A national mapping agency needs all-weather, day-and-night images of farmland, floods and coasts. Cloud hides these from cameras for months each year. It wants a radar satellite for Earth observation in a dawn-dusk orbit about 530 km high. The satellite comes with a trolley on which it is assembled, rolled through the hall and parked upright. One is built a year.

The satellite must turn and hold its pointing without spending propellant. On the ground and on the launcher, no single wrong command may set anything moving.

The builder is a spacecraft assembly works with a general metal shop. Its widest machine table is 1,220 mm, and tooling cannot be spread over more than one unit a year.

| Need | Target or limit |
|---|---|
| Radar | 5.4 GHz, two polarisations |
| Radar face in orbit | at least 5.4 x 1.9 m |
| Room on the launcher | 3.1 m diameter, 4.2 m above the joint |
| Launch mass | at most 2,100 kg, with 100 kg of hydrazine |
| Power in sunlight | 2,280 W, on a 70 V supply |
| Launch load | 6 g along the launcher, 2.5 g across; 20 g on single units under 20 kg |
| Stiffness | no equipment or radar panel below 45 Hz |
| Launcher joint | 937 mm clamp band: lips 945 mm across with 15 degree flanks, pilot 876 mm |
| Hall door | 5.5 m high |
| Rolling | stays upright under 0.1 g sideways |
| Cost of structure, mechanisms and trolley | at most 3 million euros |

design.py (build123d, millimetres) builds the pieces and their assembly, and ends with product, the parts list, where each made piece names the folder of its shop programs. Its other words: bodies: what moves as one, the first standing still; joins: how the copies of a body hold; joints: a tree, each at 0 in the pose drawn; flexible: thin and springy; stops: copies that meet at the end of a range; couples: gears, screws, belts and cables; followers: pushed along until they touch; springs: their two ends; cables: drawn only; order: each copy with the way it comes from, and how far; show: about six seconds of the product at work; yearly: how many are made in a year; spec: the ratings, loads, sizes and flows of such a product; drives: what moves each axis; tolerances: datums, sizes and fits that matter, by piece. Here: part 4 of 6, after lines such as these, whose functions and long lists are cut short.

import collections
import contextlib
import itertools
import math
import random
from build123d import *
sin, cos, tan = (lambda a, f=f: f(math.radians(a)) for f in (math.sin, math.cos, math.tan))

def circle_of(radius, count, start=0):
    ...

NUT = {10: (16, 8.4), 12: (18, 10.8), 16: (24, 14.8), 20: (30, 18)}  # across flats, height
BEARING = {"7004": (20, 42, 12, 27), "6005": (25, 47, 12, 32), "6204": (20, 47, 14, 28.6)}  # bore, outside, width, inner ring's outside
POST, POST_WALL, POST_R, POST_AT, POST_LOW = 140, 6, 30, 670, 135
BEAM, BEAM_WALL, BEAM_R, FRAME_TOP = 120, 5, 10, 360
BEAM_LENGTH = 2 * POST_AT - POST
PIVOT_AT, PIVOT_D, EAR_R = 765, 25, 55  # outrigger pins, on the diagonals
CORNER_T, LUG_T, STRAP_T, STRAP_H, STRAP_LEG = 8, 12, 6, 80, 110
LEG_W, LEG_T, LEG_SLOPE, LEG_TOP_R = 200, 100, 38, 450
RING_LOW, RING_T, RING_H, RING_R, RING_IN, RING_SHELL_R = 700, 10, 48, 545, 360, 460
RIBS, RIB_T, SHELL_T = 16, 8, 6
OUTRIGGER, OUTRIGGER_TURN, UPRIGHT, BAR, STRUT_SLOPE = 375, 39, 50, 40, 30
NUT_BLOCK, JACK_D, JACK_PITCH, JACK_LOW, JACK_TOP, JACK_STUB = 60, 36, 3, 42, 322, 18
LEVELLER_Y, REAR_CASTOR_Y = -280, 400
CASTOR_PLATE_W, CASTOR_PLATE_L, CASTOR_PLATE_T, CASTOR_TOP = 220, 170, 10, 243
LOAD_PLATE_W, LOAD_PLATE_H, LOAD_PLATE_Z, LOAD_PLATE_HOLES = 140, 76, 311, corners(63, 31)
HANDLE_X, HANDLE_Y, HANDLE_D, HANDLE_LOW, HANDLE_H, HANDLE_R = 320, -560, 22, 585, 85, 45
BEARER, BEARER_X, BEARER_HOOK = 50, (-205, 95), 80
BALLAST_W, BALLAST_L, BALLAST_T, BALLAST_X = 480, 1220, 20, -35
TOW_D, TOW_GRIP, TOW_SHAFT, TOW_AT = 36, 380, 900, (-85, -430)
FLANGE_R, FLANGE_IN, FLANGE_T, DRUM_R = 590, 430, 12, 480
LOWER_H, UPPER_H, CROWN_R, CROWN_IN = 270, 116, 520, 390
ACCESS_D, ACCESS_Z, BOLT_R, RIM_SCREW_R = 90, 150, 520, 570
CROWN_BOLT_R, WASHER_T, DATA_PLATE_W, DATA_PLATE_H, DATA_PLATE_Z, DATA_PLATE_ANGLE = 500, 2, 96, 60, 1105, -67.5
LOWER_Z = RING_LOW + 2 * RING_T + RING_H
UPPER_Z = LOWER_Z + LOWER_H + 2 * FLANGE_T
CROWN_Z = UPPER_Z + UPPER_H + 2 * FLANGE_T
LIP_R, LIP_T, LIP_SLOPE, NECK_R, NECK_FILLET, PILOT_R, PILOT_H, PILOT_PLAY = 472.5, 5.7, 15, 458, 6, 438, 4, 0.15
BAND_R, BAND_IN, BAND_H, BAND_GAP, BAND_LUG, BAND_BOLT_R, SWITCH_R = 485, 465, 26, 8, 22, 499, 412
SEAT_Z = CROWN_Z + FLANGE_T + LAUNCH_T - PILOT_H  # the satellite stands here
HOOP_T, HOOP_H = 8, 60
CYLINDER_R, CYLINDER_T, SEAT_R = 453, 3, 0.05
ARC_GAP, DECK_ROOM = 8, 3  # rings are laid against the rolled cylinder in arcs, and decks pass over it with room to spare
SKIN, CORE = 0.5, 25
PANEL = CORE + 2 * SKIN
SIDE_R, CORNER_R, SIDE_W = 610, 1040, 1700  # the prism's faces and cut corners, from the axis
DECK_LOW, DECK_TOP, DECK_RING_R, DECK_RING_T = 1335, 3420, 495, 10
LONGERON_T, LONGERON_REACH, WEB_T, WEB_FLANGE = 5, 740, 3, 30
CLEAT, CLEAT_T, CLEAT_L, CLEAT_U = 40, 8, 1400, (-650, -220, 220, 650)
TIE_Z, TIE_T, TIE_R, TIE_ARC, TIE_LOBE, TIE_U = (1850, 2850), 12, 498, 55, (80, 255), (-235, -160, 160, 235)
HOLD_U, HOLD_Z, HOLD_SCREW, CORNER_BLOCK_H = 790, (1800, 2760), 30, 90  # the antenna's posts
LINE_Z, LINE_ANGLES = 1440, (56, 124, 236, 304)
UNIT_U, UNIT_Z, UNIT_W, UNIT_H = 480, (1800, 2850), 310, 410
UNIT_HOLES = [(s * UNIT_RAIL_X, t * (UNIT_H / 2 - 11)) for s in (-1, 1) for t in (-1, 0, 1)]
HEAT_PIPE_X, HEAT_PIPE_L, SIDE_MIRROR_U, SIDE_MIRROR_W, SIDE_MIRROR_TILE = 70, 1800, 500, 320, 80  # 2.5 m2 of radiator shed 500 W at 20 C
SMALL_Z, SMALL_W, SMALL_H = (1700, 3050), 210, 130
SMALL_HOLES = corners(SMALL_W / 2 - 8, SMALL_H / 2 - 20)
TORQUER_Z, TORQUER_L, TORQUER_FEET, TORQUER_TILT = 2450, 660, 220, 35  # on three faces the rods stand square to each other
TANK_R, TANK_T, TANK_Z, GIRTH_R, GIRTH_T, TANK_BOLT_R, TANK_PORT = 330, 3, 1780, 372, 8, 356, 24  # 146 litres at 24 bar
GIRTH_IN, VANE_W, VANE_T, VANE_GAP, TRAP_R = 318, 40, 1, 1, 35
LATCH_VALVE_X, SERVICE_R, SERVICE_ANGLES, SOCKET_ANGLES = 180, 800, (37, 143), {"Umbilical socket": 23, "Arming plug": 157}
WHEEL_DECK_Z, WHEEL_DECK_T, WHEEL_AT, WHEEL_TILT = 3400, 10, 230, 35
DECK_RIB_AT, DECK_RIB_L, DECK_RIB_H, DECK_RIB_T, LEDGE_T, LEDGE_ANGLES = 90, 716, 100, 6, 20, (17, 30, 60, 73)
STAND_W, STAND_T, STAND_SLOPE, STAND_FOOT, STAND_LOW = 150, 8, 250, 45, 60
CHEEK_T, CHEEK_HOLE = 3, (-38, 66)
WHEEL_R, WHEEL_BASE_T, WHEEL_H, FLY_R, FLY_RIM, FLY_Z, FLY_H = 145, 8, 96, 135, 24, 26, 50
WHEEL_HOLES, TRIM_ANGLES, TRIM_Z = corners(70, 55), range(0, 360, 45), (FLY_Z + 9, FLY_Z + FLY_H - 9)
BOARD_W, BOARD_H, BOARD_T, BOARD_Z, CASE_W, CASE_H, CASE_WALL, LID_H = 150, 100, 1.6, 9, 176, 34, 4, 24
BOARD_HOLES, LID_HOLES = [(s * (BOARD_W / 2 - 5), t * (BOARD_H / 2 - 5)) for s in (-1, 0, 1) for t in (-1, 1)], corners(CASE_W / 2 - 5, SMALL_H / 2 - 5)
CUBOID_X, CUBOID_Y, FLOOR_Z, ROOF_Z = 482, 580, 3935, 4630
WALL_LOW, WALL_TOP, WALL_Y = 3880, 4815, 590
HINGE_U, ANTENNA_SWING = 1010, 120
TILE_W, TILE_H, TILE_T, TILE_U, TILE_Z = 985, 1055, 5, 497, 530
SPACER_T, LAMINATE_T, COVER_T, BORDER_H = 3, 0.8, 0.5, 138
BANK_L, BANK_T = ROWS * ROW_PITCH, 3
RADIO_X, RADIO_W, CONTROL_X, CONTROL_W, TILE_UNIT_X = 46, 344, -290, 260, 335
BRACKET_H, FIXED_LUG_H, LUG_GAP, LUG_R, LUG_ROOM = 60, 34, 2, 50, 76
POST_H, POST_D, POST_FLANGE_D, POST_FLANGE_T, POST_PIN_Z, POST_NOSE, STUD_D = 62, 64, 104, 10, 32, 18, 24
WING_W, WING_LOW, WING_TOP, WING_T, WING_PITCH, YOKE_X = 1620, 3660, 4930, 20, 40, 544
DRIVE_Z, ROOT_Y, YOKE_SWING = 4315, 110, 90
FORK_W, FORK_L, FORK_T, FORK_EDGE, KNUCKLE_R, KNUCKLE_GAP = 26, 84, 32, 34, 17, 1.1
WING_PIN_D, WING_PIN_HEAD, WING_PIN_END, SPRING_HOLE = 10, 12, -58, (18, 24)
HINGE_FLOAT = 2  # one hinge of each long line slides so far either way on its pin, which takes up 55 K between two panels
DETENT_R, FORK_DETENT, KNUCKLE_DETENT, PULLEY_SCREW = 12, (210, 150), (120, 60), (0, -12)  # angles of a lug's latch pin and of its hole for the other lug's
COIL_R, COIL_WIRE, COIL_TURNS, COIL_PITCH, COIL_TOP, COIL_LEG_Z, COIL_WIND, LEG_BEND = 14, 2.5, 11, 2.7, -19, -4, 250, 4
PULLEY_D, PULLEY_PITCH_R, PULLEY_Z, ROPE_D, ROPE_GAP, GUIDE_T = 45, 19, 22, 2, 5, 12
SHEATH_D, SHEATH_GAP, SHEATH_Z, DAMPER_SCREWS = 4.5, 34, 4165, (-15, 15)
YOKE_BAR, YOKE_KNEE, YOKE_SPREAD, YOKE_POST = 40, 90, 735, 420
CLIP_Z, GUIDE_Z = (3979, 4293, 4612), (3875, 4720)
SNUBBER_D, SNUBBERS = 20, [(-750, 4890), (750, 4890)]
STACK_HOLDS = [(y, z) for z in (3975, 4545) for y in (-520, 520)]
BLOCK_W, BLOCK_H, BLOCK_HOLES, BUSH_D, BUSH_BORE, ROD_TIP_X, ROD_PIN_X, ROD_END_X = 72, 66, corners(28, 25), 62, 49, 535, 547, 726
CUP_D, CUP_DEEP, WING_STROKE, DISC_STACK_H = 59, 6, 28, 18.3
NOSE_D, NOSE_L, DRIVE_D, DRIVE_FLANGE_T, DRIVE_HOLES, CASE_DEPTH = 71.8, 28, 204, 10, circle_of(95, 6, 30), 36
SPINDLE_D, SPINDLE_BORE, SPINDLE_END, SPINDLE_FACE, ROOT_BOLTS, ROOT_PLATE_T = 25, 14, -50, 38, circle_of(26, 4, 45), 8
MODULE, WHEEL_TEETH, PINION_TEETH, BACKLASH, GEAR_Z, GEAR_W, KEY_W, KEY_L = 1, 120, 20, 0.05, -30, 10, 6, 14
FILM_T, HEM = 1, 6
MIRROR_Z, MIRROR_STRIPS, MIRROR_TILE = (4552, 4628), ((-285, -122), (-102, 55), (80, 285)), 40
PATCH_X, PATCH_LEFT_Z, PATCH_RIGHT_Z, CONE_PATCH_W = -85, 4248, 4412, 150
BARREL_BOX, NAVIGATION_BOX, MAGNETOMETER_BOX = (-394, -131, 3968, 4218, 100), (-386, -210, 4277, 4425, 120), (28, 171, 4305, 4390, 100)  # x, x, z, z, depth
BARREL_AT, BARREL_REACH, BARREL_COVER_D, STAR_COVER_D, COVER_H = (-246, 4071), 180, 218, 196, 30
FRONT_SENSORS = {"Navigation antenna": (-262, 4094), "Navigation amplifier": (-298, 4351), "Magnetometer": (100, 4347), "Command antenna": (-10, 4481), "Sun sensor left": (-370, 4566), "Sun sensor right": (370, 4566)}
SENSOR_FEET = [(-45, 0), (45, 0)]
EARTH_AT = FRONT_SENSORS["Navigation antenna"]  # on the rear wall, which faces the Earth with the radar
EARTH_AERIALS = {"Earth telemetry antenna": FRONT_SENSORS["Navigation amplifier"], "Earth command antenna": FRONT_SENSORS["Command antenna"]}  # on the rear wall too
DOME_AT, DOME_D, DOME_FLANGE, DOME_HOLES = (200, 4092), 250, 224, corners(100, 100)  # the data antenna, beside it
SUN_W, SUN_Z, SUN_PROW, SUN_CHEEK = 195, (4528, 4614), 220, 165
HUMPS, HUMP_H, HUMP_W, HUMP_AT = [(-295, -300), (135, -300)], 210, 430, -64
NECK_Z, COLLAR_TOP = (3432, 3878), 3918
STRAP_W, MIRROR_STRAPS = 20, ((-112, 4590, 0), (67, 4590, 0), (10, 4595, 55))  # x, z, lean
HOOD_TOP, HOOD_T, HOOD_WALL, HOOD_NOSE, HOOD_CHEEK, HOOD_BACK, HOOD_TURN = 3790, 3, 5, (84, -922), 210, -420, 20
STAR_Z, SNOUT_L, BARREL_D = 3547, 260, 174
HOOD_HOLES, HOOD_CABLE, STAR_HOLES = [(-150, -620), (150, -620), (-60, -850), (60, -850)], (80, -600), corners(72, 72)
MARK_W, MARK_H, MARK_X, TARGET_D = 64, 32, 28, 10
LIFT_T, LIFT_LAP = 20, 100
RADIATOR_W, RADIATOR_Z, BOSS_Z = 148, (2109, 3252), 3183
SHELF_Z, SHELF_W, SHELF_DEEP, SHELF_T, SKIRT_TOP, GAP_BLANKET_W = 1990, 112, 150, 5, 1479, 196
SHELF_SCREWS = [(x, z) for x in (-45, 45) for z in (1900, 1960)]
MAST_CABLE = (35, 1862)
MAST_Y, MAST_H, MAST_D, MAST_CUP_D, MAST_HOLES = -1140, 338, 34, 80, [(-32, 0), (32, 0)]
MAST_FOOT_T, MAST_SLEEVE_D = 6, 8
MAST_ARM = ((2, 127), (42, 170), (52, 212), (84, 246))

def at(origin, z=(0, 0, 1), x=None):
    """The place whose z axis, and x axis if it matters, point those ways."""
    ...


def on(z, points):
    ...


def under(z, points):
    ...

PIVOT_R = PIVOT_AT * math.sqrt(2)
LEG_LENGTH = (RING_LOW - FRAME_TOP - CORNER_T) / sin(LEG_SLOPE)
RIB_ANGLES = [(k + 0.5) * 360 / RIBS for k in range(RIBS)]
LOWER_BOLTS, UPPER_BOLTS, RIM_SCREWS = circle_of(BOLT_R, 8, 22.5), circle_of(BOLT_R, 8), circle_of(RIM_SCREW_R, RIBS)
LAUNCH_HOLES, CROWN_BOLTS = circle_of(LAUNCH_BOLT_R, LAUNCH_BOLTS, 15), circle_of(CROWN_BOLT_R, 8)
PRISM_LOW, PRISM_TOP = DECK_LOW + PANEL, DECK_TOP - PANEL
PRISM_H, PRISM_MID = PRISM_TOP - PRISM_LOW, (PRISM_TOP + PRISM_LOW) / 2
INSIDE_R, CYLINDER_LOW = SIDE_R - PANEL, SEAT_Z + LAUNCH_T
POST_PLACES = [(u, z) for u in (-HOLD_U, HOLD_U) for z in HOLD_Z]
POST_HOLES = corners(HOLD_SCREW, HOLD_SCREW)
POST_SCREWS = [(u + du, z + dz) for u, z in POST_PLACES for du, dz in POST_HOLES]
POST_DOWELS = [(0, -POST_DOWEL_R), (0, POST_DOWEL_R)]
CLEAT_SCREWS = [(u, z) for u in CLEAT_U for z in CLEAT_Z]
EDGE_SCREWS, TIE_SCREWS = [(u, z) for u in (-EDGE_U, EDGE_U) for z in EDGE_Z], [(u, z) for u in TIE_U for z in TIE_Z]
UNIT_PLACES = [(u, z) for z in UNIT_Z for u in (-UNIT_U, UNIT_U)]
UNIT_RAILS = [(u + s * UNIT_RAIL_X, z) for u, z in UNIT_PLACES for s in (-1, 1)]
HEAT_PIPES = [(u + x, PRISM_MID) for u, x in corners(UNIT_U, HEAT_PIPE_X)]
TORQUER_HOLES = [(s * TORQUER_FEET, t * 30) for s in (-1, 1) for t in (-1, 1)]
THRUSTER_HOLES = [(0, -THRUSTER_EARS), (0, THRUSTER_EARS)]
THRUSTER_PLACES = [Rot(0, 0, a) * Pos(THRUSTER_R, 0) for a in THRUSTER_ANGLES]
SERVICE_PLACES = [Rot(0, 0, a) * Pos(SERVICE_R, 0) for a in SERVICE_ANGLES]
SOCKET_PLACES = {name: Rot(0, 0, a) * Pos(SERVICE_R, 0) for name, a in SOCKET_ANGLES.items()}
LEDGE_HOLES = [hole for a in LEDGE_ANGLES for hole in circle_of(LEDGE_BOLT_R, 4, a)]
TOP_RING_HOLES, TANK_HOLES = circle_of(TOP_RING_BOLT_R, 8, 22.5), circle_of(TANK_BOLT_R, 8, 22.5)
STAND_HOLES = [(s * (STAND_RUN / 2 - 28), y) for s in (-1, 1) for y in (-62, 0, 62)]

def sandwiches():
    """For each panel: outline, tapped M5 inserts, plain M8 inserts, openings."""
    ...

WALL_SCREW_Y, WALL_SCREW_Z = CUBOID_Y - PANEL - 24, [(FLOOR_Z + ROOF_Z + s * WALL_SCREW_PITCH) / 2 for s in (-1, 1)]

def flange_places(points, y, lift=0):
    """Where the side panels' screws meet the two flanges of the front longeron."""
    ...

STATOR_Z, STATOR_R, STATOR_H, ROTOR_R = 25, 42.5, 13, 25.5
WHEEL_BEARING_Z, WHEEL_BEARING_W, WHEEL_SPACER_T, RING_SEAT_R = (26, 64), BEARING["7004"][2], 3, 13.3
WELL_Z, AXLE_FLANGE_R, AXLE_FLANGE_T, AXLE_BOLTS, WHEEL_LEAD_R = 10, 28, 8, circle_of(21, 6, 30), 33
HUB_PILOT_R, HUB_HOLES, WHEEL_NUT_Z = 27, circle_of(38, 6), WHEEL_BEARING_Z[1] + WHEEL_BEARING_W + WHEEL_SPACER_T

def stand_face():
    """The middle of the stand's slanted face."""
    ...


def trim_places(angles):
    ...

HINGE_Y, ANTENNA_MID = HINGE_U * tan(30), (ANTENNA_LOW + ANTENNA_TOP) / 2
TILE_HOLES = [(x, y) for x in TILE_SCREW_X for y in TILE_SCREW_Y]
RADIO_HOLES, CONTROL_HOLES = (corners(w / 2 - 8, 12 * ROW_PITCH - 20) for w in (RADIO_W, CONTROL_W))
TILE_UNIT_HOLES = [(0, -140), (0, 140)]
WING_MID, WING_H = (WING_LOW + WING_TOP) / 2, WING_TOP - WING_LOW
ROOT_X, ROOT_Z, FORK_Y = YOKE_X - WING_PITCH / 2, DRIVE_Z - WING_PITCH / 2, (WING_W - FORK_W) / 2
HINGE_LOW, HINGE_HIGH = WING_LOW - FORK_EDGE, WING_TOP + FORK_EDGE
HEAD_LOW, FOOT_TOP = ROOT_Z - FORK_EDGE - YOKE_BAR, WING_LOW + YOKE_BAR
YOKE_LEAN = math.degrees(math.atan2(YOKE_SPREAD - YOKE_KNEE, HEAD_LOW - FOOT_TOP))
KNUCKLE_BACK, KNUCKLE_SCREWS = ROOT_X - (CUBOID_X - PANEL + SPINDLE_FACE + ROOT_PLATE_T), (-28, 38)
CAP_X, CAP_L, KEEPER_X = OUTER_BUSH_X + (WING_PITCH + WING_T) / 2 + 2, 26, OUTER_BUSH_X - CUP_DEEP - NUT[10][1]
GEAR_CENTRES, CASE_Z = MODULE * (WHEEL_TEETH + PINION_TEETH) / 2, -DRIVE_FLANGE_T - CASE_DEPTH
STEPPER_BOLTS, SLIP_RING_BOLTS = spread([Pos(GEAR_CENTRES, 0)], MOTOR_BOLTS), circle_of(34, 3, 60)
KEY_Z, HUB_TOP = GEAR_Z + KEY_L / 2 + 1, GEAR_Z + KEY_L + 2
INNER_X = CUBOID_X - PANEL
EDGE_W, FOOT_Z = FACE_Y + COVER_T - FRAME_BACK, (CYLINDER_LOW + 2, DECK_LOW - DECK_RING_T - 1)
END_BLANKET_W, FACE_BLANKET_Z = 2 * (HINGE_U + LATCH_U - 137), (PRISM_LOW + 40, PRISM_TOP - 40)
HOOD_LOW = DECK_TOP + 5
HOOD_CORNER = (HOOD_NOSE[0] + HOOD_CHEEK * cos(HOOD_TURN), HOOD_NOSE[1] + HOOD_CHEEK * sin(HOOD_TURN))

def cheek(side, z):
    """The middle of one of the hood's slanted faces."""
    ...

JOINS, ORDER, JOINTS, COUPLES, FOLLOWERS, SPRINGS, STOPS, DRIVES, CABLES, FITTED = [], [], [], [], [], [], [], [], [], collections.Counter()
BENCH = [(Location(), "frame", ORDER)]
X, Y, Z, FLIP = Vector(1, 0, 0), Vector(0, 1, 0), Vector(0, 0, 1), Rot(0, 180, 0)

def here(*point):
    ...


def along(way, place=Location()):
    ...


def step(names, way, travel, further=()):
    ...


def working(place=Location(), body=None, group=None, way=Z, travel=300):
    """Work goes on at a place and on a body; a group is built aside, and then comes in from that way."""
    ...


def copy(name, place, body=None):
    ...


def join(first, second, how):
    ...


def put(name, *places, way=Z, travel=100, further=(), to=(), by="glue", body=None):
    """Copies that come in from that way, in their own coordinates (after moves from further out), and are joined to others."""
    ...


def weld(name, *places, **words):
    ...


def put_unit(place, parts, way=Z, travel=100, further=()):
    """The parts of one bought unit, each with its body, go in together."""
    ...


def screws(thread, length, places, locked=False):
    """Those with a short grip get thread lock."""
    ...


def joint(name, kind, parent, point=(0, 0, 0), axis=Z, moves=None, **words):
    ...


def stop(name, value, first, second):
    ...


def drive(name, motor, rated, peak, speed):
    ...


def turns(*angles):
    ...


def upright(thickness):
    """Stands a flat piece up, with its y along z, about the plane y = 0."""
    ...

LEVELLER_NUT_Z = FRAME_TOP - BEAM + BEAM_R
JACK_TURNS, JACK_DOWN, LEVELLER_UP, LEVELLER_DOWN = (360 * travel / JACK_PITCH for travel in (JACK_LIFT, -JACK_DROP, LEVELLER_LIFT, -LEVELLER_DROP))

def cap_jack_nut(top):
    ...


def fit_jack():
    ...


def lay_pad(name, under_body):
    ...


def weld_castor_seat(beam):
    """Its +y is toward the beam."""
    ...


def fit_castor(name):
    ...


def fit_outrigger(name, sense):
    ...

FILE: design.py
def build_trolley():
    """The frame is welded up and painted before anything is fitted to it."""
    quarters, inside = turns(0, 90, 180, 270), POST_AT - BEAM / 2
    posts = put("Trolley post", *[q * Pos(POST_AT, POST_AT, POST_LOW) for q in quarters])
    beams = [weld("Front beam" if k == 2 else "Trolley beam", q * at((-BEAM_LENGTH / 2, POST_AT, FRAME_TOP - BEAM / 2), X, Z), way=X, travel=200, to=[posts[k], posts[(k + 1) % 4]])[0] for k, q in enumerate(quarters)]
    castors, levellers, legs = {"front": Pos(0, -POST_AT - BEAM / 2 - CASTOR_PLATE_L / 2, CASTOR_TOP)}, {}, []
    for side, s, beam in (("left", -1, beams[1]), ("right", 1, beams[3])):
        castors[side] = Pos(s * (inside - CASTOR_PLATE_L / 2), REAR_CASTOR_Y, CASTOR_TOP) * Rot(0, 0, -90 * s)
        levellers[side] = Pos(s * (inside - NUT_BLOCK / 2), LEVELLER_Y)
        weld("Jack nut", levellers[side] * Pos(0, 0, LEVELLER_NUT_Z), way=X * -s, to=[beam])
    for place, beam in zip(castors.values(), (beams[2], beams[1], beams[3])):
        with working(place):
            weld_castor_seat(beam)
    for post, quarter in zip(posts, quarters):
        with working(quarter):
            lug = weld("Lower lug", Rot(0, 0, 45) * Pos(PIVOT_R, 0, POST_LOW - LUG_T), way=-Z, to=[post])
            weld("Lug strap", Pos(POST_AT + POST / 2, POST_AT + POST / 2, POST_LOW), way=X + Y, to=[post] + lug)
        with working(quarter * Rot(0, 0, 45)):
            top = weld("Corner plate", Pos(PIVOT_R, 0, FRAME_TOP), to=[post])
            foot = (LEG_TOP_R + LEG_LENGTH * cos(LEG_SLOPE), 0, FRAME_TOP + CORNER_T)
            legs += weld("Trolley leg", at(foot, (-cos(LEG_SLOPE), 0, sin(LEG_SLOPE)), (sin(LEG_SLOPE), 0, cos(LEG_SLOPE))), way=X, to=top)
    tabs = [weld("Handle tab", Pos(s * HANDLE_X, HANDLE_Y, HANDLE_LOW - RIB_T) * Rot(0, 0, s * 135), way=Y, to=[leg])[0] for s, leg in ((-1, legs[2]), (1, legs[3]))]
    weld("Push handle", Pos(0, HANDLE_Y, HANDLE_LOW), to=tabs)
    base = weld("Ring base", Pos(0, 0, RING_LOW), to=legs)
    drum = weld("Ring shell", Pos(0, 0, RING_LOW + RING_T), to=base)
    ribs = weld("Ring rib", *[t * Pos(0, 0, RING_LOW + RING_T) * upright(RIB_T) for t in turns(*RIB_ANGLES)], way=X, to=drum + base)
    weld("Ring top", Pos(0, 0, LOWER_Z - RING_T), to=drum + ribs)
    bearers = []
    for x in BEARER_X:
        bearers += weld("Bearer", at((x, -POST_AT - BEAM / 2, FRAME_TOP + BEARER / 2), Y, X), way=-Z, travel=1500, to=[beams[0], beams[2]])
        weld("Bearer hook", *[at((x, t * (POST_AT + BEAM / 2), FRAME_TOP + BEARER - BEARER_HOOK / 2), Y * t, X) for t in (-1, 1)], to=bearers[-1:])
    with working(at((0, -POST_AT - BEAM / 2, LOAD_PLATE_Z), -Y, X)):
        put("Load plate", travel=20)
        screws(3, 6, on(1, LOAD_PLATE_HOLES))
    for side, place in castors.items():
        with working(place):
            fit_castor(f"{side} castor")
    for side, s, beam in (("left", -1, beams[1]), ("right", 1, beams[3])):
        with working(levellers[side]):
            cap_jack_nut(LEVELLER_NUT_Z + NUT_BLOCK)
            with working(body=f"{side} leveller"):  # run down by hand once the outriggers bear
                foot = fit_jack()
            joint(f"{side} leveller", "screw", "frame", pitch=JACK_PITCH, range=[LEVELLER_DOWN, LEVELLER_UP], comes_out=True)
            stop(f"{side} leveller", LEVELLER_UP, foot[0], beam)
            lay_pad(f"{side} pad", f"{side} leveller")
        for end, t in (("front", -1), ("rear", 1)):
            with working(at((s * PIVOT_AT, t * PIVOT_AT, 0), Z, (s * cos(OUTRIGGER_TURN), t * sin(OUTRIGGER_TURN), 0))):
                fit_outrigger(f"{end} {side} outrigger", s * t)
    below = bearers
    for k in range(3):
        below = put("Stacked plate", Pos(BALLAST_X, 0, FRAME_TOP + BEARER + k * BALLAST_T), way=-Y, travel=1400, to=below, by="rests")
    with working(Pos(*TOW_AT, FRAME_TOP + BEARER + 3 * BALLAST_T + TOW_D / 2), group="tow bar", way=-Y, travel=1300):
        grip = put("Tow bar grip", at((-TOW_GRIP / 2, 0, 0), X, Z))
        join(weld("Tow bar shaft", at((0, TOW_D / 2, 0), Y, Z), to=grip), below, "rests")


def build_adapter(name, low, height):
    with working(Pos(0, 0, low), group="adapter"):
        foot = put(f"{name} adapter foot")
        drum = weld(f"{name} adapter drum", Pos(0, 0, FLANGE_T), to=foot)
        ribs = weld(f"{name} adapter rib", *[t * Pos(0, 0, FLANGE_T) * upright(RIB_T) for t in turns(*RIB_ANGLES)], way=X, travel=150, to=drum + foot)
        weld(f"{name} adapter top", Pos(0, 0, FLANGE_T + height), to=drum + ribs)
    return drum


def build_adapters():
    build_adapter("Lower", LOWER_Z, LOWER_H)
    lower, upper = ([t * Pos(BOLT_R, 0) for t in turns(*[start + 45 * k for k in range(8)])] for start in (22.5, 0))
    put("Nut M20", *[p * Pos(0, 0, LOWER_Z - RING_T - NUT[20][1]) for p in lower], way=X)
    put("Screw M20x45", *[p * Pos(0, 0, LOWER_Z + FLANGE_T) for p in lower], travel=55, further=[X * 200])
    drum = build_adapter("Upper", UPPER_Z, UPPER_H)
    put("Data plate", Rot(0, 0, DATA_PLATE_ANGLE - math.degrees(DATA_PLATE_W / 2 / DRUM_R)) * Pos(0, 0, DATA_PLATE_Z), way=X, travel=150, to=drum)
    put("Screw M16x45", *[p * Pos(0, 0, UPPER_Z + FLANGE_T) for p in upper], travel=55, further=[X * 200])
    put("Nut M16", *[p * Pos(0, 0, UPPER_Z - FLANGE_T - NUT[16][1]) for p in upper], way=-Z, travel=30, further=[X * 200])
    put("Washer M10", *on(UPPER_Z + FLANGE_T, RIM_SCREWS), travel=20)
    screws(10, 25, on(UPPER_Z + FLANGE_T + WASHER_T, RIM_SCREWS))
    put("Adapter plate", Pos(0, 0, CROWN_Z))
    put("Screw M16x25", *[t * Pos(CROWN_BOLT_R, 0, CROWN_Z - FLANGE_T) * Rot(180, 0, 0) for t in turns(*range(0, 360, 45))], travel=30, further=[X * 200])
    ring = put("Adapter ring", Pos(0, 0, SEAT_Z))
    screws(10, 30, on(SEAT_Z + PILOT_H, LAUNCH_HOLES))
    return ring


# Bus

SIDES = {"rear": Rot(0, 0, 0), "left": Rot(0, 0, 120), "right": Rot(0, 0, 240)}
LARGE_UNITS = {"rear": ("Frequency generator", "Feeder amplifier", "Radar receiver", "Payload controller"), "left": ("Battery", "X band transmitter", "Chirp generator", "Recorder"), "right": ("Power control unit", "Battery", "Bus computer", "Wheel drive unit")}
SMALL_UNITS = {"rear": ("Transponder", "Navigation receiver"), "left": ("Heater controller", None), "right": ("Gyro package", None)}


def sandwich(panel):
    """Its lower skin, core and upper skin."""
    _, small, large, _ = sandwiches()[panel]
    low = put(f"{panel} skin", Pos(0, 0, SKIN) * FLIP if panel == "Wing wall" else Location())
    core = put(f"{panel} core", Pos(0, 0, SKIN), to=low)
    for name, points in (("Potted insert M5", small), ("Potted bush", large)):
        if points:
            put(name, *on(SKIN, points), travel=40, to=core)
    inlays = []
    if panel == "Side":
        put("Potted bush M6", *on(SKIN, EDGE_SCREWS + TIE_SCREWS), travel=40, to=core)
        inlays += put("Post pad", *on(SKIN, POST_PLACES), travel=40, to=low)
        inlays += put("Unit rail", *[at((u, z + UNIT_H / 2, PANEL / 2), -Y, X) for u, z in UNIT_RAILS], way=Y, travel=40, to=low)
        inlays += put("Heat pipe", *[at((u, z, PANEL / 2), -Y, X) for u, z in HEAT_PIPES], way=Y, travel=40, to=low)
    return low, core, put(f"{panel} skin", Pos(0, 0, SKIN + CORE), to=core + inlays)


def bolt_on(name, place, holes, flange=5, length=16, travel=100):
    with working(place):
        unit = put(name, travel=travel)
        screws(5, length, on(flange, holes))
    return unit


def build_wheel(name):
    with working(group="wheel"):
        stand = put("Wheel stand")
        for s in (-1, 1):
            weld("Stand cheek", Pos(0, s * (STAND_W + CHEEK_T) / 2) * upright(CHEEK_T), way=Z * -s, travel=20, to=stand)
        with working(stand_face(), group="wheel unit"):
            base = put("Wheel base")
            spindle = put("Wheel spindle")
            screws(5, 16, under(0, AXLE_BOLTS))
            stator = put("Wheel motor stator", Pos(0, 0, STATOR_Z), to=base)
            with working(body=name, group="wheel rotor", travel=120):
                hub = put("Wheel hub")
                rotor = put("Wheel motor rotor", Pos(0, 0, STATOR_Z), way=-Z, to=hub)
                rings = {"Wheel bearing inner ring": "frame", "Wheel bearing outer ring": name}  # cleaned, and filled with vacuum oil
                bearings = [put_unit(Pos(0, 0, WHEEL_BEARING_Z[0]), rings, way=-Z)]
                put("Flywheel", to=hub, by="press")
                screws(5, 12, on(FLY_Z + FLY_H, HUB_HOLES))
            put("Wheel sleeve", Pos(0, 0, WHEEL_BEARING_Z[0] + WHEEL_BEARING_W))
            bearings.append(put_unit(Pos(0, 0, WHEEL_BEARING_Z[1]), rings))
            join([inner for inner, _ in bearings], spindle, "press")
            join([outer for _, outer in bearings], hub, "press")
            put("Wheel spacer", Pos(0, 0, WHEEL_NUT_Z - WHEEL_SPACER_T))
            put("Wheel nut", Pos(0, 0, WHEEL_NUT_Z))
            put("Trim screw, thread lock", *[place * Pos(0, 0, -0.5) for place in trim_places(TRIM_ANGLES[:2])], travel=15, body=name)  # in the holes that balancing picks
            put("Wheel cover", Pos(0, 0, WHEEL_H) * FLIP, way=-Z, travel=120, to=base)
            joint(name, "hinge", "frame")
        screws(6, 16, [stand_face() * place for place in under(-STAND_T, WHEEL_HOLES)])
    screws(6, 20, under(-WHEEL_DECK_T, STAND_HOLES))
    drive(name, stator + rotor, 0.3, 0.5, 27000)


def build_tank():
    pole = -GIRTH_T / 2 - math.sqrt(TANK_R**2 - TANK_PORT**2 / 4)
    with working(Pos(0, 0, TANK_Z), group="tank", travel=2600):
        ring = put("Tank girth ring", Pos(0, 0, -GIRTH_T / 2))
        weld("Tank vane", *[t * upright(VANE_T) for t in turns(0, 90, 180, 270)], way=-X, travel=15, further=[Y * 700], to=ring)
        for way in (Rot(0, 0, 0), FLIP):
            with working(way, group="tank half", way=-Z, travel=400):
                dome = weld("Tank dome", Pos(0, 0, -GIRTH_T / 2), to=ring)
                port = weld("Tank port", Pos(0, 0, pole) * FLIP, to=dome)
                if way is not FLIP:
                    weld("Propellant trap", Pos(0, 0, pole + 4), travel=400, to=port)
                    lower = dome
        put("Tank heater", Pos(0, 0, -GIRTH_T / 2), way=-Z, to=lower)
    screws(8, 25, under(TANK_Z - GIRTH_T / 2 - 15, TANK_HOLES))


def build_mechanism_box():
    with working(group="mechanism box"):
        put("Mechanism case")
        put("Mechanism board", Pos(0, 0, BOARD_Z))
        screws(3, 6, on(BOARD_Z + BOARD_T, BOARD_HOLES))
        put("Mechanism lid", Pos(0, 0, CASE_H + LID_H) * FLIP, way=-Z)
        screws(3, 30, on(CASE_H + LID_H, LID_HOLES))
    screws(5, 16, on(5, SMALL_HOLES))


def build_side(side):
    """Equipped lying open, then closed onto the prism."""
    with working(at((0, SIDE_R, 0), -Y, X), group="side panel", way=-Z, travel=400):
        outer, _, _ = sandwich("Side")
        for name, place in zip(LARGE_UNITS[side], UNIT_PLACES):
            bolt_on(name, Pos(*place, PANEL), UNIT_HOLES)
        for name, z in zip(SMALL_UNITS[side], SMALL_Z):
            if name:
                bolt_on(name, Pos(0, z, PANEL), SMALL_HOLES)
            else:
                with working(Pos(0, z, PANEL)):
                    build_mechanism_box()
        bolt_on("Magnetic torquer", Pos(0, TORQUER_Z, PANEL) * Rot(0, 0, TORQUER_TILT), TORQUER_HOLES)
    free = {"rear": (-1, 1), "left": (-1,), "right": (1,)}[side]
    screws(8, 35, [at((u, SIDE_R, z), Y) for u, z in CLEAT_SCREWS])
    screws(6, 40, [at((u, SIDE_R, z), Y) for u, z in EDGE_SCREWS + TIE_SCREWS])
    if len(free) == 1:
        screws(8, 45, [at((u, SIDE_R, z), Y) for u, z in POST_SCREWS if u * free[0] < 0])
    for s in free:
        for z in HOLD_Z:
            with working(post_place(s, z)):
                post = put("Antenna post")
                screws(8, 55, on(POST_FLANGE_T, POST_HOLES))
                put("Post dowel", *under(POST_FLANGE_T, POST_DOWELS), way=-Z, travel=40, to=post, by="press")
                put("Jacking cup")
    face = lambda u: at((u, SIDE_R, sum(FACE_BLANKET_Z) / 2), Y, X)
    if side == "rear":  # stays behind the fixed antenna panel; its heat radiates across the prism
        put("Side blanket", face(0), to=outer)
    else:  # sees space once the antenna is open
        put("Side mirrors", face(-SIDE_MIRROR_U), face(SIDE_MIRROR_U), to=outer)
        put("Middle blanket", face(0), to=outer)


def post_place(s, z):
    return at((s * HOLD_U, SIDE_R, z), Y, X * s)


def build_bus(adapter):
    with working(group="launcher ring"):
        ring = put("Launcher ring", Pos(0, 0, SEAT_Z))
        hoop = weld("Launcher hoop", Pos(0, 0, CYLINDER_LOW), to=ring)
        with working(Pos(0, 0, CYLINDER_LOW + HOOP_H)):
            beam = weld("Thruster beam", to=hoop)
            bolt_on("Thruster", FLIP, THRUSTER_HOLES, 4, 12)
            bolt_on("Latch valve", Pos(LATCH_VALVE_X, 0, 10), THRUSTER_HOLES, 4, 12)
            for s in (-1, 1):
                bolt_on("Separation switch", Pos(s * SWITCH_R, 0) * FLIP, THRUSTER_HOLES, 4, 12)
            put("Mouth blanket", Pos(0, 0, -FILM_T), way=-Z, travel=120, to=beam)
    with working(Pos(0, 0, SEAT_Z)):
        put("Clamp band", *turns(0, 180), way=Y, travel=600, to=ring + adapter, by="clamp")
        for s in (-1, 1):
            screws(12, 65, [at((s * BAND_BOLT_R, BAND_GAP / 2 + BAND_LUG, 0), Y)])
            put("Nut M12", at((s * BAND_BOLT_R, -BAND_GAP / 2 - BAND_LUG, 0), -Y, Z), travel=30)
    with working(group="cylinder"):  # welded and anodised before anything is bonded to it
        cylinder = put("Central cylinder", Pos(0, 0, CYLINDER_LOW), to=hoop)
        for name, z, beyond in (("Tank mount", TANK_Z - GIRTH_T / 2 - 15, -600), ("Wheel ledge", WHEEL_DECK_Z - LEDGE_T, 600)):
            weld(name, *[t * Pos(0, 0, z) for t in turns(0, 90, 180, 270)], way=-(X + Y).normalized(), travel=ARC_GAP, further=[Z * beyond], to=cylinder)
        collar = weld("Deck ring", *[t * Pos(0, 0, DECK_LOW - DECK_RING_T) for t in turns(0, 180)], way=Y, travel=500, to=cylinder)
        weld("Top ring", Pos(0, 0, FLOOR_Z - DECK_RING_T), to=cylinder)
        build_tank()
    put("Foot blanket", *[t * facing(0, 0, sum(FOOT_Z) / 2) for t in turns(*range(0, 360, 60))], travel=200, to=cylinder)
    put("Grommet", *[t * at((CYLINDER_R, 0, LINE_Z), X) for t in turns(*LINE_ANGLES)], travel=20)
    with working(Pos(0, 0, WHEEL_DECK_Z), group="wheel deck", travel=600):
        deck, ribs = put("Wheel deck"), []
        for quarter, notches in ((0, Rot(0, 0, 180)), (90, Location())):  # the second pair comes up into the notches of the first
            places = [t * Pos(0, DECK_RIB_AT, -DECK_RIB_H / 2) * upright(DECK_RIB_T) * notches for t in turns(quarter, quarter + 180)]
            ribs = weld("Wheel deck rib", *places, way=-Y if quarter else Y, travel=120, to=deck + ribs)
        for k in range(4):
            with working(Rot(0, 0, 90 * k) * Pos(WHEEL_AT, 0, WHEEL_DECK_T)):
                build_wheel(f"wheel {k + 1}")
    screws(6, 20, on(WHEEL_DECK_Z + WHEEL_DECK_T, LEDGE_HOLES))
    with working(Pos(0, 0, DECK_LOW), group="deck", travel=2750):
        low, _, bottom = sandwich("Bottom deck")
        for k, place in enumerate(THRUSTER_PLACES):
            bolt_on("Thruster", place * Rot(0, 0, 180 * k) * FLIP, THRUSTER_HOLES, 4, 16)
        for name, place in [*SOCKET_PLACES.items(), *[("Service valve", place) for place in SERVICE_PLACES]]:
            bolt_on(name, place * FLIP, THRUSTER_HOLES, 4, 16)
        put("Bottom blanket", Pos(0, 0, -FILM_T), way=-Z, to=low)
        put("Deck cleat", *[side * at((CLEAT_L / 2, INSIDE_R, PANEL), -X, -Y) for side in SIDES.values()], way=Y, to=bottom)
    join(low, collar, "glue")
    put("Panel tie", *[side * Pos(0, 0, z - TIE_T / 2) for side in SIDES.values() for z in TIE_Z], way=Y, travel=400, to=cylinder)
    webs = put("Shear web", *[side * Pos(0, 0, PRISM_LOW) for side in SIDES.values()], way=-Y, travel=700, to=cylinder)
    longerons = []
    for side, web in zip(SIDES.values(), webs):
        with working(side, group="longeron", way=-Y):
            longerons += put("Longeron", Pos(0, 0, PRISM_LOW), to=bottom + [web])
            weld("Lifting lug", facing(0, LONGERON_T + LIFT_T - CORNER_R, DECK_TOP), way=-Z, to=longerons[-1:])
            weld("Corner block", *[place * Pos(HOLD_U, INSIDE_R - LONGERON_T, 0) for z in HOLD_Z for place in (Rot(0, 0, 120) * Pos(0, 0, z) * FLIP, Rot(0, 0, 240) * Pos(0, 0, z))], way=-(X + Y).normalized(), travel=20, further=[X * -120], to=longerons[-1:])
            put("Clinch nut M6", *[place * FLIP for place in flange_places(EDGE_SCREWS, INSIDE_R - LONGERON_T)], travel=10, to=longerons[-1:], by="press")
    with working(Pos(0, 0, PRISM_TOP), group="deck", travel=650):
        low, _, top = sandwich("Top deck")
        put("Deck cleat", *[side * at((-CLEAT_L / 2, INSIDE_R, 0), X, -Y) for side in SIDES.values()], way=Y, to=low)
    join(low, longerons, "glue")
    put("Deck ring", *[t * Pos(0, 0, DECK_TOP) for t in turns(0, 180)], way=Y, travel=20, further=[Z * 600], to=top + cylinder)
    for side, place in SIDES.items():
        with working(place):
            build_side(side)
    return cylinder, longerons, top


def facing(x, y, z):
    """Looks toward -y, with x to the right and its own y up."""
    return at((x, y, z), -Y, X)


def dress_prism(cylinder, longerons, deck):
    front = longerons[:1]
    for side, longeron in zip(turns(120, 240), longerons[1:]):
        put("Corner blanket", side * facing(0, -CORNER_R, PRISM_MID), to=[longeron])
    put("Deck blanket", *[side * Pos(0, -DECK_RING_R - 225, DECK_TOP) for side in turns(120, 240)], to=deck)
    mirrors = put("Radiator mirrors", facing(0, -CORNER_R, sum(RADIATOR_Z) / 2), to=front)
    put("Alignment boss", facing(0, -CORNER_R - 0.7, BOSS_Z), to=mirrors)
    put("Gap blanket", facing(0, -CORNER_R, (RADIATOR_Z[1] + DECK_TOP) / 2), to=front)
    put("Mast blanket", facing(0, -CORNER_R, (RADIATOR_Z[0] + SHELF_Z) / 2), to=front)
    put("Skirt blanket", facing(0, -CORNER_R, (SKIRT_TOP + DECK_LOW) / 2), to=front)
    put("Thick grommet", facing(MAST_CABLE[0], -CORNER_R, MAST_CABLE[1]), travel=20)
    with working(Pos(0, -CORNER_R, SHELF_Z), group="mast", way=-Y):
        put("Mast shelf")
        with working(Pos(0, MAST_Y + CORNER_R)):
            mast = put("Antenna mast")
            put("Mast sleeve", *on(0, MAST_HOLES), travel=15, to=mast)
            screws(5, 12, on(MAST_FOOT_T, MAST_HOLES))
            put("Telemetry antenna", Pos(0, 0, MAST_H), to=mast)
            (x0, z0), (x1, z1) = MAST_ARM[-2:]
            put("Sun sensor", *[at((s * x1, 0, z1), (s * (x1 - x0), 0, z1 - z0)) for s in (-1, 1)], to=mast)
    screws(5, 10, [facing(x, -CORNER_R - SHELF_T, z) for x, z in SHELF_SCREWS])
    put("Pedestal blanket", facing(0, -CORNER_R, (SKIRT_TOP + SHELF_Z) / 2), travel=200, to=front)
    put("Neck blanket", *[t * facing(0, 0, sum(NECK_Z) / 2) for t in turns(*range(0, 360, 60))], travel=200, to=cylinder)
    with working(group="hood", travel=600):
        foot = put("Hood foot", Pos(0, 0, DECK_TOP))
        wall = weld("Hood wall", Pos(0, 0, HOOD_LOW), to=foot)
    screws(5, 16, on(HOOD_LOW, HOOD_HOLES))
    lid = put("Hood lid", Pos(0, 0, HOOD_TOP - HOOD_T), to=wall)
    put("Hood nose blanket", facing(0, HOOD_NOSE[1], (HOOD_LOW + HOOD_TOP) / 2), travel=30, to=wall)
    put("Sighting mark", Pos(MARK_X, HOOD_NOSE[1] - 18, HOOD_TOP), travel=50, to=lid)
    for s in (-1, 1):
        put("Hood side blanket", at((s * HOOD_CORNER[0], HOOD_BACK - 215, (HOOD_LOW + HOOD_TOP) / 2), X * s, Y * s), to=wall)
        with working(cheek(s, STAR_Z)):
            sensor = bolt_on("Star sensor", Location(), STAR_HOLES, 5, 10)
            put("Snout blanket", travel=300, to=wall)
            put("Star sensor cover", Pos(0, 0, SNOUT_L - 1) * FLIP, way=-Z, to=sensor)


# Cuboid and solar wings

WINGS = {"right": Rot(0, 0, 0), "left": Rot(0, 0, 180)}
WALL = at((INNER_X, 0, 0), X, Y)  # on the wall's inner face: its x is the world's y, its y is height
PIN_STROKES = {}


def build_solar_drive(side):
    """One bearing is pressed into the housing by its outer ring, and one onto the spindle by its inner ring, with the spindle's flange on the anvil.
    Then the spindle is pressed into the first, whose inner ring stands on a tube, while the second slides into the nose with retaining compound.
    No press force passes the balls. Bearings and teeth are cleaned, and greased with PFPE vacuum grease."""
    name, pinion, width = f"{side} solar drive", f"{side} solar pinion", BEARING["6005"][2]
    with working(body=name, group="solar drive", way=-Z, travel=150):
        housing = put("Drive housing", body="frame")
        rings = {"Drive bearing inner ring": None, "Drive bearing outer ring": "frame"}
        back_inner, back_outer = put_unit(Pos(0, 0, -DRIVE_FLANGE_T), rings, way=-Z)
        join([back_outer], housing, "press")
        with working(group="drive spindle", travel=100):
            spindle = put("Drive spindle")
            nose_inner, nose_outer = put_unit(Pos(0, 0, NOSE_L - width), rings, way=-Z)
        join(spindle, [nose_inner, back_inner], "press")
        join([nose_outer], housing, "glue")
        put("Drive spacer", Pos(0, 0, HUB_TOP), way=-Z)
        put("Drive key", at((SPINDLE_D / 2 - 3.5, 0, KEY_Z), X, Z), travel=20)
        wheel = put("Drive wheel", way=-Z)
        put("Circlip 25", Pos(0, 0, GEAR_Z - 1.25), way=-Z)
        with working(body="frame", group="gear case", way=-Z):
            put("Gear case")
            axis, phase = Pos(GEAR_CENTRES, 0), Rot(0, 0, 180 / PINION_TEETH)
            motor = [copy("Drive stepper", axis * Pos(0, 0, CASE_Z)), copy("Drive stepper shaft", axis * phase * Pos(0, 0, CASE_Z), pinion)]
            step(motor, along(-Z), 60)
            screws(3, 12, on(CASE_Z + 6, STEPPER_BOLTS))
            with working(axis * phase, body=pinion, group="pinion", travel=60):
                gear = put("Drive pinion", to=motor[1:])  # retaining compound
                put("Set screw", at((8, 0, GEAR_Z - 5), X), travel=15)
        _, rotor = put_unit(Pos(0, 0, CASE_Z), {"Slip ring": "frame", "Slip ring rotor": None}, way=-Z)
        join([rotor], spindle, "glue")
        with working(body="frame"):
            screws(4, 10, under(CASE_Z - 4, SLIP_RING_BOLTS))
    screws(5, 60, under(CASE_Z, DRIVE_HOLES))
    joint(name, "hinge", "frame", after={**{f"{side} wing release {k + 1}": WING_STROKE for k in range(4)}, f"{side} yoke": YOKE_SWING})
    joint(pinion, "hinge", "frame", (GEAR_CENTRES, 0, 0))
    COUPLES.append({"follows": pinion, "drive": name, "ratio": -WHEEL_TEETH / PINION_TEETH, "between": gear + wheel})
    drive(name, motor, 26, 34, 0.6)

def build_cuboid(cylinder):
    """Floor, end walls and roof are one bonded box; the wing walls are screwed on."""
    with working(Pos(0, 0, FLOOR_Z), group="deck"):
        under_floor, _, floor = sandwich("Floor")
    screws(8, 35, on(FLOOR_Z + PANEL, TOP_RING_HOLES))
    walls, cleats, half = [], [], INNER_X - CLEAT - 6
    for end in turns(0, 180):
        with working(end):
            with working(facing(0, PANEL - CUBOID_Y, 0), group="end wall"):
                inner, core, outer = sandwich("End wall")
            join(core, floor, "glue")
            put("Cuboid post", at((INNER_X, PANEL - CUBOID_Y, ROOF_Z - PANEL), -Z, -X), at((-INNER_X, PANEL - CUBOID_Y, FLOOR_Z + PANEL), Z, X), way=Y, to=inner)
            put("Cuboid cleat", at((-half, PANEL - CUBOID_Y, FLOOR_Z + PANEL), X, Y), way=X + Y, to=inner + floor)
            cleats += put("Cuboid cleat", at((half, PANEL - CUBOID_Y, ROOF_Z - PANEL), -X, Y), way=X, to=inner)
            put("Floor blanket", Pos(0, -(CUBOID_Y + CYLINDER_R + 2) / 2, FLOOR_Z) * FLIP, travel=30, to=under_floor)
            put("Collar blanket", *[t * facing(0, 0, (NECK_Z[1] + 2 + COLLAR_TOP) / 2) for t in turns(-22.5, 22.5)], travel=60, to=cylinder)
            walls.append(outer)
    with working(Pos(0, 0, ROOF_Z - PANEL), group="deck"):
        ceiling, _, roof = sandwich("Roof")
    join(ceiling, cleats, "glue")
    blocks, edges = {}, {}
    for side, place in WINGS.items():
        with working(place * WALL):
            with working(group="wing wall"):
                _, edges[side], _ = sandwich("Wing wall")
                with working(Pos(0, DRIVE_Z)):
                    build_solar_drive(side)
                blocks[side] = [bolt_on("Hold down block", Pos(*hold, PANEL), BLOCK_HOLES, 30, 45)[0] for hold in STACK_HOLDS]
            screws(8, 35, on(PANEL, [(y, z) for y in (-WALL_SCREW_Y, WALL_SCREW_Y) for z in WALL_SCREW_Z]))
    dress_cuboid(*walls, roof, edges)
    return blocks


def dress_cuboid(front, rear, roof, edges):
    right, top = MAGNETOMETER_BOX[1] + 30, MIRROR_Z[0] - 2
    knee, mid = MAGNETOMETER_BOX[2] - 30, lambda a, b: (a + b) / 2
    with working(facing(0, -CUBOID_Y, 0)):
        mirrors = [put(f"{name} mirrors", Pos(mid(*strip), mid(*MIRROR_Z)), to=front) for name, strip in zip(("Left", "Middle", "Right"), MIRROR_STRIPS)]
        for x, z, lean in MIRROR_STRAPS:
            put("Mirror strap", Pos(x, z, 0.7 * bool(lean)) * Rot(0, 0, lean), travel=20, to=mirrors[1] if lean else front)
        sensors = {name: bolt_on(name, Pos(*place), SENSOR_FEET) for name, place in FRONT_SENSORS.items() if "Sun" not in name}
        wraps = {name: put(f"{name} blanket", travel=260, to=front) for name in ("Barrel", "Navigation", "Magnetometer", "Cone")}
        put("Magnetometer mirrors", at((mid(*MAGNETOMETER_BOX[:2]), MAGNETOMETER_BOX[2] - 2, MAGNETOMETER_BOX[4] - 30), (0, -94, 3), X), travel=20, to=wraps["Magnetometer"])
        for name, x, z in (("Front", mid(PATCH_X, INNER_X), mid(FLOOR_Z, knee)), ("Shoulder", mid(right, INNER_X), mid(knee, top)), ("Brow", mid(PATCH_X + CONE_PATCH_W, right), mid(PATCH_RIGHT_Z, top))):
            put(f"{name} blanket", Pos(x, z), to=front)
        for x, z in (FRONT_SENSORS["Sun sensor left"], FRONT_SENSORS["Sun sensor right"]):
            housing = bolt_on("Sun sensor housing", Pos(x, z), SENSOR_FEET)
            put("Sun sensor", at((x, SUN_Z[1], 130), Y), to=housing)
            cheeks = [at((x + s * SUN_W / 4, mid(*SUN_Z), mid(SUN_PROW, SUN_CHEEK)), (s * (SUN_PROW - SUN_CHEEK), 0, SUN_W / 2), (SUN_W / 2, 0, s * (SUN_CHEEK - SUN_PROW))) for s in (-1, 1)]
            put("Sun sensor foil", *cheeks, travel=20, to=housing)
        cap = Pos(*BARREL_AT, BARREL_REACH - 1) * FLIP
        put("Barrel cover", cap, way=-Z, to=sensors["Navigation antenna"])
    with working(Rot(0, 0, 180) * facing(0, -CUBOID_Y, 0)):
        earth = bolt_on("Earth sensor", Pos(*EARTH_AT), SENSOR_FEET)
        bolt_on("Data antenna", Pos(*DOME_AT), DOME_HOLES)
        for name in ("Barrel", "Dome"):
            put(f"{name} blanket", travel=260, to=rear)
        for (name, place), blanket in zip(EARTH_AERIALS.items(), ("Telemetry blanket", "Command blanket")):
            bolt_on(name, Pos(*place), SENSOR_FEET)
            put(blanket, travel=260, to=rear)
        put("Barrel cover", cap, way=-Z, to=earth)
    put("Roof blanket", Pos(0, CUBOID_Y / 2, ROOF_Z), travel=250, to=roof)
    for x, y in HUMPS:
        bolt_on("Spare gyro", Pos(x, y, ROOF_Z), SENSOR_FEET)
        put("Hump blanket", Pos(x - HUMP_AT, -CUBOID_Y / 2, ROOF_Z), travel=250, to=roof)
    for side, place in WINGS.items():
        put("Wall edge blanket", *[place * at((CUBOID_X - PANEL / 2 - 4, s * WALL_Y, mid(WALL_LOW, WALL_TOP)), Y * s, X * -s) for s in (-1, 1)], travel=20, to=edges[side])
    with working(Pos(PANEL / 2 - CUBOID_X, 20 - WALL_Y, WALL_TOP)):
        bracket = put("Corner horn bracket", to=edges["left"])
        put("Corner horn", at((42, 0, 49), X), to=bracket)


def hinge_unit(x, z, toward, s, y=FORK_Y):
    """z points outboard along the pin, y toward the panels."""
    return at((x, s * y, z), Y * s, X * (-toward * s))


def float_of(line, s):
    """The hinge at -y locates a line and carries both its latch pins; the other floats. The root's line is short, and needs no float."""
    return HINGE_FLOAT if s > 0 and len(line) == 3 else 0


def fit_forks(line, outer, name="Hinge fork", **words):
    """One half of both hinges of a line; the half that doesn't grip the pin has the bush."""
    forks = []
    for s in (-1, 1):
        grips = (-line[2] * s > 0) == outer
        with working(hinge_unit(*line[:3], s, *line[3:]) * (Location() if grips else Pos(0, 0, -float_of(line, s)) * FLIP)):
            forks += put(name, **{"way": -Y, **words})
            if not grips:
                put("Wing hinge bush", Pos(0, 0, KNUCKLE_GAP / 2) * FLIP, travel=15, to=forks[-1:], by="press")
    return forks


def pin_line(line, inner, outer, pulleys, root=False):
    """inner and outer are each a body and its two forks."""
    for k, s in enumerate((-1, 1)):
        (body, forks), (other, _) = (outer, inner) if -line[2] * s > 0 else (inner, outer)
        with working(hinge_unit(*line[:3], s, *line[3:]), body=body):
            slack, detent = float_of(line, s), on(0.4 - KNUCKLE_GAP / 2, circle_of(DETENT_R, 1, (KNUCKLE_DETENT if root and s < 0 else FORK_DETENT)[0]))[0]
            if not slack:
                put("Detent plunger", detent, travel=25)
            if not (slack or root):
                put("Detent plunger", FLIP * detent, travel=25, body=other)
            put("Floating hinge pin" if slack else "Wing hinge pin", travel=90, to=[forks[k]], by="press")
            if s in pulleys:
                put("Root pulley" if root else "Wing pulley", travel=30)
                screws(4, 20, on(PULLEY_Z + 5, [PULLEY_SCREW]))
            elif root:
                _, lever = put_unit(Location(), {"Wing damper": other, "Wing damper rotor": body}, travel=90)
                join([lever], [forks[k]], "glue")
                with working(body=other):
                    screws(4, 12, on(FORK_W / 2 + 4, [(-KNUCKLE_BACK - ROOT_PLATE_T / 2, y) for y in DAMPER_SCREWS]))
            put("Spring arbor", Pos(0, 0, -slack), way=-Z, travel=48 + slack)
            spring = put("Wing hinge spring", Pos(0, 0, -slack), way=-Z, travel=56 + slack)
            put("Wing hinge clip", Pos(0, 0, WING_PIN_END + 2.28 - 2 * slack) * Rot(0, 0, 90), way=-X, travel=14)
            SPRINGS.append({"copy": spring[0], "from": [body, here(*SPRING_HOLE, COIL_LEG_Z - slack)], "to": [other, here(-SPRING_HOLE[0], SPRING_HOLE[1], COIL_LEG_Z - slack)]})


def build_wing(side, blocks):
    spindle, yoke = f"{side} solar drive", f"{side} yoke"
    root = (ROOT_X, ROOT_Z, -1, ROOT_Y)
    lines = [(YOKE_X + (k + 0.5) * WING_PITCH, *((HINGE_HIGH, -1) if k == 1 else (HINGE_LOW, 1))) for k in range(3)]
    with working(body=yoke, group="yoke", way=X):  # pinned to its root plate on the bench, and bolted on with it
        with working(at((YOKE_X, 0, 0), X, Y)):
            foot = put("Yoke foot", at((-WING_W / 2, WING_LOW + YOKE_BAR / 2, 0), X, Y))
            arms = weld("Yoke arm", *[at((s * YOKE_SPREAD, FOOT_TOP, 0), (-s * sin(YOKE_LEAN), cos(YOKE_LEAN), 0), (-s * cos(YOKE_LEAN), -sin(YOKE_LEAN), 0)) for s in (-1, 1)], way=Y, to=foot)
            head = weld("Yoke head", at((-ROOT_Y - FORK_W / 2, HEAD_LOW + YOKE_BAR / 2, 0), X, Y), way=X, to=arms)
            post = weld("Yoke post", at(((YOKE_BAR - WING_W) / 2, FOOT_TOP, 0), Y, X), to=foot)
        put("Rope guide", at((YOKE_X, -WING_W / 2, FOOT_TOP + YOKE_POST - 2), -Z, X), way=Y, to=post)
        put("Root guide", at((YOKE_X, -ROOT_Y - FORK_W / 2, HEAD_LOW + GUIDE_T + 4), -Z, X), way=Y, travel=40, to=head)
        root_forks, inner = fit_forks(root, True, to=head), (yoke, fit_forks(lines[0], False, to=foot))
        with working(body=spindle, group="wing root", way=-X):
            put("Root plate", WALL * Pos(0, DRIVE_Z, SPINDLE_FACE))
            knuckles = fit_forks(root, False, "Root knuckle", way=-X)
            screws(5, 16, [at((INNER_X + SPINDLE_FACE, s * ROOT_Y, ROOT_Z - y), -X) for s in (-1, 1) for y in KNUCKLE_SCREWS])
        pin_line(root, (spindle, knuckles), (yoke, root_forks), (-1,), root=True)
    with working(body=spindle):
        screws(5, 16, [WALL * Pos(x, DRIVE_Z + y, SPINDLE_FACE + ROOT_PLATE_T) for x, y in ROOT_BOLTS])
    stack, halves = blocks[:1], []
    with working(group="panel stack", way=X):  # pinned to the yoke last, at the wing's edges
        for k, line in enumerate(lines):
            panel, x = f"{side} panel {k + 1}", YOKE_X + (k + 1) * WING_PITCH
            with working(body=panel, group="solar panel", way=X):
                with working(at((x - WING_T / 2, 0, 0), X, Y)):
                    back = put("Wing skin", Pos(0, 0, SKIN) * FLIP)
                    core = put("Wing core", Pos(0, 0, SKIN), to=back)
                    face = put("Wing skin", Pos(0, 0, WING_T - SKIN), to=core)
                    put("Solar cell strings", Pos(0, WING_MID) * (FLIP if k == 1 else Pos(0, 0, WING_T)), to=back if k == 1 else face)
                    if k == 2:
                        put("Panel snubber", *under(0, SNUBBERS), travel=20, to=back)
                    bushes = put("Outer stack bush" if k == 2 else "Stack bush", *on((WING_T - WING_PITCH) / 2, STACK_HOLDS), to=core)
                for hold in STACK_HOLDS * (k == 2):
                    with working(at((0, *hold), X, Y)):
                        with working(group="hold down rod", way=-Z, travel=110):
                            put("Hold down rod", Pos(0, 0, ROD_TIP_X))
                            put("Nut M10", Pos(0, 0, KEEPER_X), travel=110)
                        put("Disc springs", Pos(0, 0, CAP_X - DISC_STACK_H), travel=60)
                        put("Hold down cap", Pos(0, 0, CAP_X), travel=60)  # tightened and staked with epoxy last, when the puller's pin is in
                put("Edge clip", *[at((x, s * (WING_W / 2 + 1), z), Z * -s, X) * Pos(0, 1) for s in (-1, 1) for z in CLIP_Z], way=-Y, travel=30, to=face)
                if k < 2:
                    s = 1 - 2 * k
                    put("Rope guide", *[at((x, s * WING_W / 2, z), Z * s, X) for z in GUIDE_Z], way=Y, to=face)
                outer = (panel, fit_forks(line, True, to=face))
                following = (panel, fit_forks(lines[k + 1], False, to=face)) if k < 2 else None
            halves.append((inner, outer))
            if k:
                pin_line(line, inner, outer, (-1,) if k == 2 else (-1, 1))
            joint(panel, "hinge", inner[0], (line[0], 0, line[1]), Y * line[2], range=[0, 2 * YOKE_SWING])
            stop(panel, 2 * YOKE_SWING, inner[1][0], outer[1][0])
            stack.append(bushes[0])
            inner = following
    pin_line(lines[0], *halves[0], (-1, 1))
    releases = {}
    for k, (y, z) in enumerate(STACK_HOLDS):
        with working(Pos(ROD_PIN_X, y, z + BLOCK_H / 2)):
            releases |= fit_release(f"{side} wing release {k + 1}", "Wing", WING_STROKE, 5500, [Y * math.copysign(500, y)])
    # The springs open a weightless wing; on the ground the satellite is laid over and the wing hangs from a rail, which is left out
    joint(yoke, "hinge", spindle, (ROOT_X, 0, ROOT_Z), -Y, range=[0, YOKE_SWING], after=releases)
    stop(yoke, YOKE_SWING, knuckles[0], root_forks[0])
    stop(yoke, 0, *stack[:2])
    run_ropes(side)
    loops = ((yoke, 2), (f"{side} panel 1", 1), (f"{side} panel 2", 1))  # the root pulley is twice the size of the others
    COUPLES.extend({"follows": f"{side} panel {k + 1}", "drive": leader, "ratio": ratio, "cable": True} for k, (leader, ratio) in enumerate(loops))


def bent(d, *route):
    """A cable along straight runs with bends of four diameters' radius; a name in the route is the body of the points after it."""
    body, points, through = BENCH[-1][1], [], []
    for item in route:
        if isinstance(item, str):
            body = item
        elif not points or (Vector(*here(*item)) - points[-1][1]).length > 0.5:
            points.append((body, Vector(*here(*item))))
    runs = [b - a for (_, a), (_, b) in zip(points, points[1:])]
    for (body, point), before, after in zip(points, [None] + runs, runs + [None]):
        bend = before and after and before.get_angle(after)
        cut = min(4 * d * tan(bend / 2) + d, 0.48 * before.length, 0.48 * after.length) if bend and bend > 2 else 0
        ends = [(point - before.normalized() * cut, before), (point + after.normalized() * cut, after)] if cut else [(point, after or before)]
        through += [[body, [round(v, 1) for v in spot], [round(v, 3) for v in way.normalized()]] for spot, way in ends]
    return through


def cable(d, finish, *route):
    CABLES.append({"d": d, "finish": finish, "through": bent(d, *route)})


def length_of(through):
    halves = [(math.dist(a, b), math.radians(Vector(*u).get_angle(Vector(*v))) / 2) for (_, a, u), (_, b, v) in zip(through, through[1:])]
    return sum(chord * (half / math.sin(half) if half else 1) for chord, half in halves)


def run_ropes(side):
    """Three closed loops keep the hinges in step. Each goes one and a half times round its pulleys; half a turn is drawn."""
    root, yoke, first, second, third = (f"{side} {name}" for name in ("solar drive", "yoke", "panel 1", "panel 2", "panel 3"))
    y, r, x = FORK_Y + PULLEY_Z, PULLEY_PITCH_R, lambda k: YOKE_X + k * WING_PITCH
    post = FOOT_TOP + YOKE_POST

    def onto(s, body, x, y, z, radius, way):
        return (x + s * radius, y, z), (x + s * radius, y, z + way * radius), body, (x, y, z + way * radius)

    def strand(carrier, s, start, end, guides):
        """From a pulley (body, x, y, z, radius) through the guides, to another or into a sheath."""
        a, ax, ay, az, ar = start
        first_guide, foot = Vector(*guides[0]), Vector(ax + s * ar, ay, az)
        way = (first_guide - foot).normalized()
        middle = foot + way * 130
        if s > 0:
            put("Turnbuckle", at(middle, way.cross(X), way), way=Z * (1 if way.cross(X).Y * ay > 0 else -1), body=carrier)
        cable(ROPE_D, "steel", a, (ax, ay, az - math.copysign(ar, way.Z)), carrier, (ax + s * ar, ay, az - math.copysign(ar, way.Z)), tuple(foot), tuple(middle - way * 26), tuple(middle + way * 26), *guides, *(onto(s, *end, math.copysign(1, way.Z)) if end else ()))

    for s in (-1, 1):
        gap = s * ROPE_GAP
        beside, inboard = ROOT_X + s * SHEATH_GAP, -ROOT_Y - PULLEY_Z
        strand(yoke, s, (first, x(0.5), -y, HINGE_LOW, r), None, [(YOKE_X + gap, -y, post - 24), (YOKE_X + gap, -y, post - 2)])
        cable(SHEATH_D, "black plastic", yoke, (YOKE_X + gap, -y, post - 2), (YOKE_X + gap, -y, SHEATH_Z), (beside, 2 * inboard, SHEATH_Z), (beside, inboard, SHEATH_Z), (beside, inboard, HEAD_LOW + 4))  # lined with PTFE
        cable(ROPE_D, "steel", yoke, (beside, inboard, HEAD_LOW + 4), *onto(s, root, ROOT_X, inboard, ROOT_Z, 2 * r, 1))
        strand(first, s, (yoke, x(0.5), y, HINGE_LOW, r), (second, x(1.5), y, HINGE_HIGH, r), [(x(1) + gap, y, z + dz) for z, ends in zip(GUIDE_Z, ((-2, GUIDE_T), (0, GUIDE_T + 2))) for dz in ends])
        strand(second, s, (first, x(1.5), -y, HINGE_HIGH, r), (third, x(2.5), -y, HINGE_LOW, r), [(x(2) + gap, -y, z - dz) for z, ends in zip(GUIDE_Z[::-1], ((-2, GUIDE_T), (0, GUIDE_T + 2))) for dz in ends])


def fit_release(name, kind, stroke, newtons, further=()):
    parts = put_unit(Location(), {f"{kind} pin puller": "frame", f"{kind} release pin": name}, travel=250 if further else stroke + 30, further=further)
    joint(name, "slide", "frame", range=[0, stroke])
    drive(name, parts, newtons, newtons, 500)
    PIN_STROKES[name] = stroke
    return {name: stroke}


# Radar antenna


def build_tile():
    """On its sixteen screws, with the banks bonded down by silver-filled adhesive, a tile's first mode is over 50 Hz."""
    with working(group="tile", way=-Z, travel=150):
        ground = put("Tile plate")
        spacer = put("Tile spacer", Pos(0, 0, -SPACER_T), way=-Z, to=ground)
        array = put("Patch array", Pos(0, 0, -SPACER_T) * Rot(180, 0, 0), to=spacer)
        units = [bolt_on(name, Pos(x, 0, TILE_T), holes, BANK_T, 8)[0] for name, x, holes in (("Radar module bank", RADIO_X, RADIO_HOLES), ("Row controller bank", CONTROL_X, CONTROL_HOLES), ("Tile control unit", TILE_UNIT_X, TILE_UNIT_HOLES))]
        join(units[:2], ground, "glue")
        join(units[:1], array, "solder")
    put("Button screw M5x12", *under(0, TILE_HOLES), travel=22)
    return array[0]


def bracket_place(s, z, moving):
    """On the panel's own edge at u = s * HINGE_U; a moving bracket lies the other way up."""
    return Pos(s * HINGE_U, HINGE_Y, z) * (Pos(0, 0, BRACKET_H) * FLIP if moving else Location())
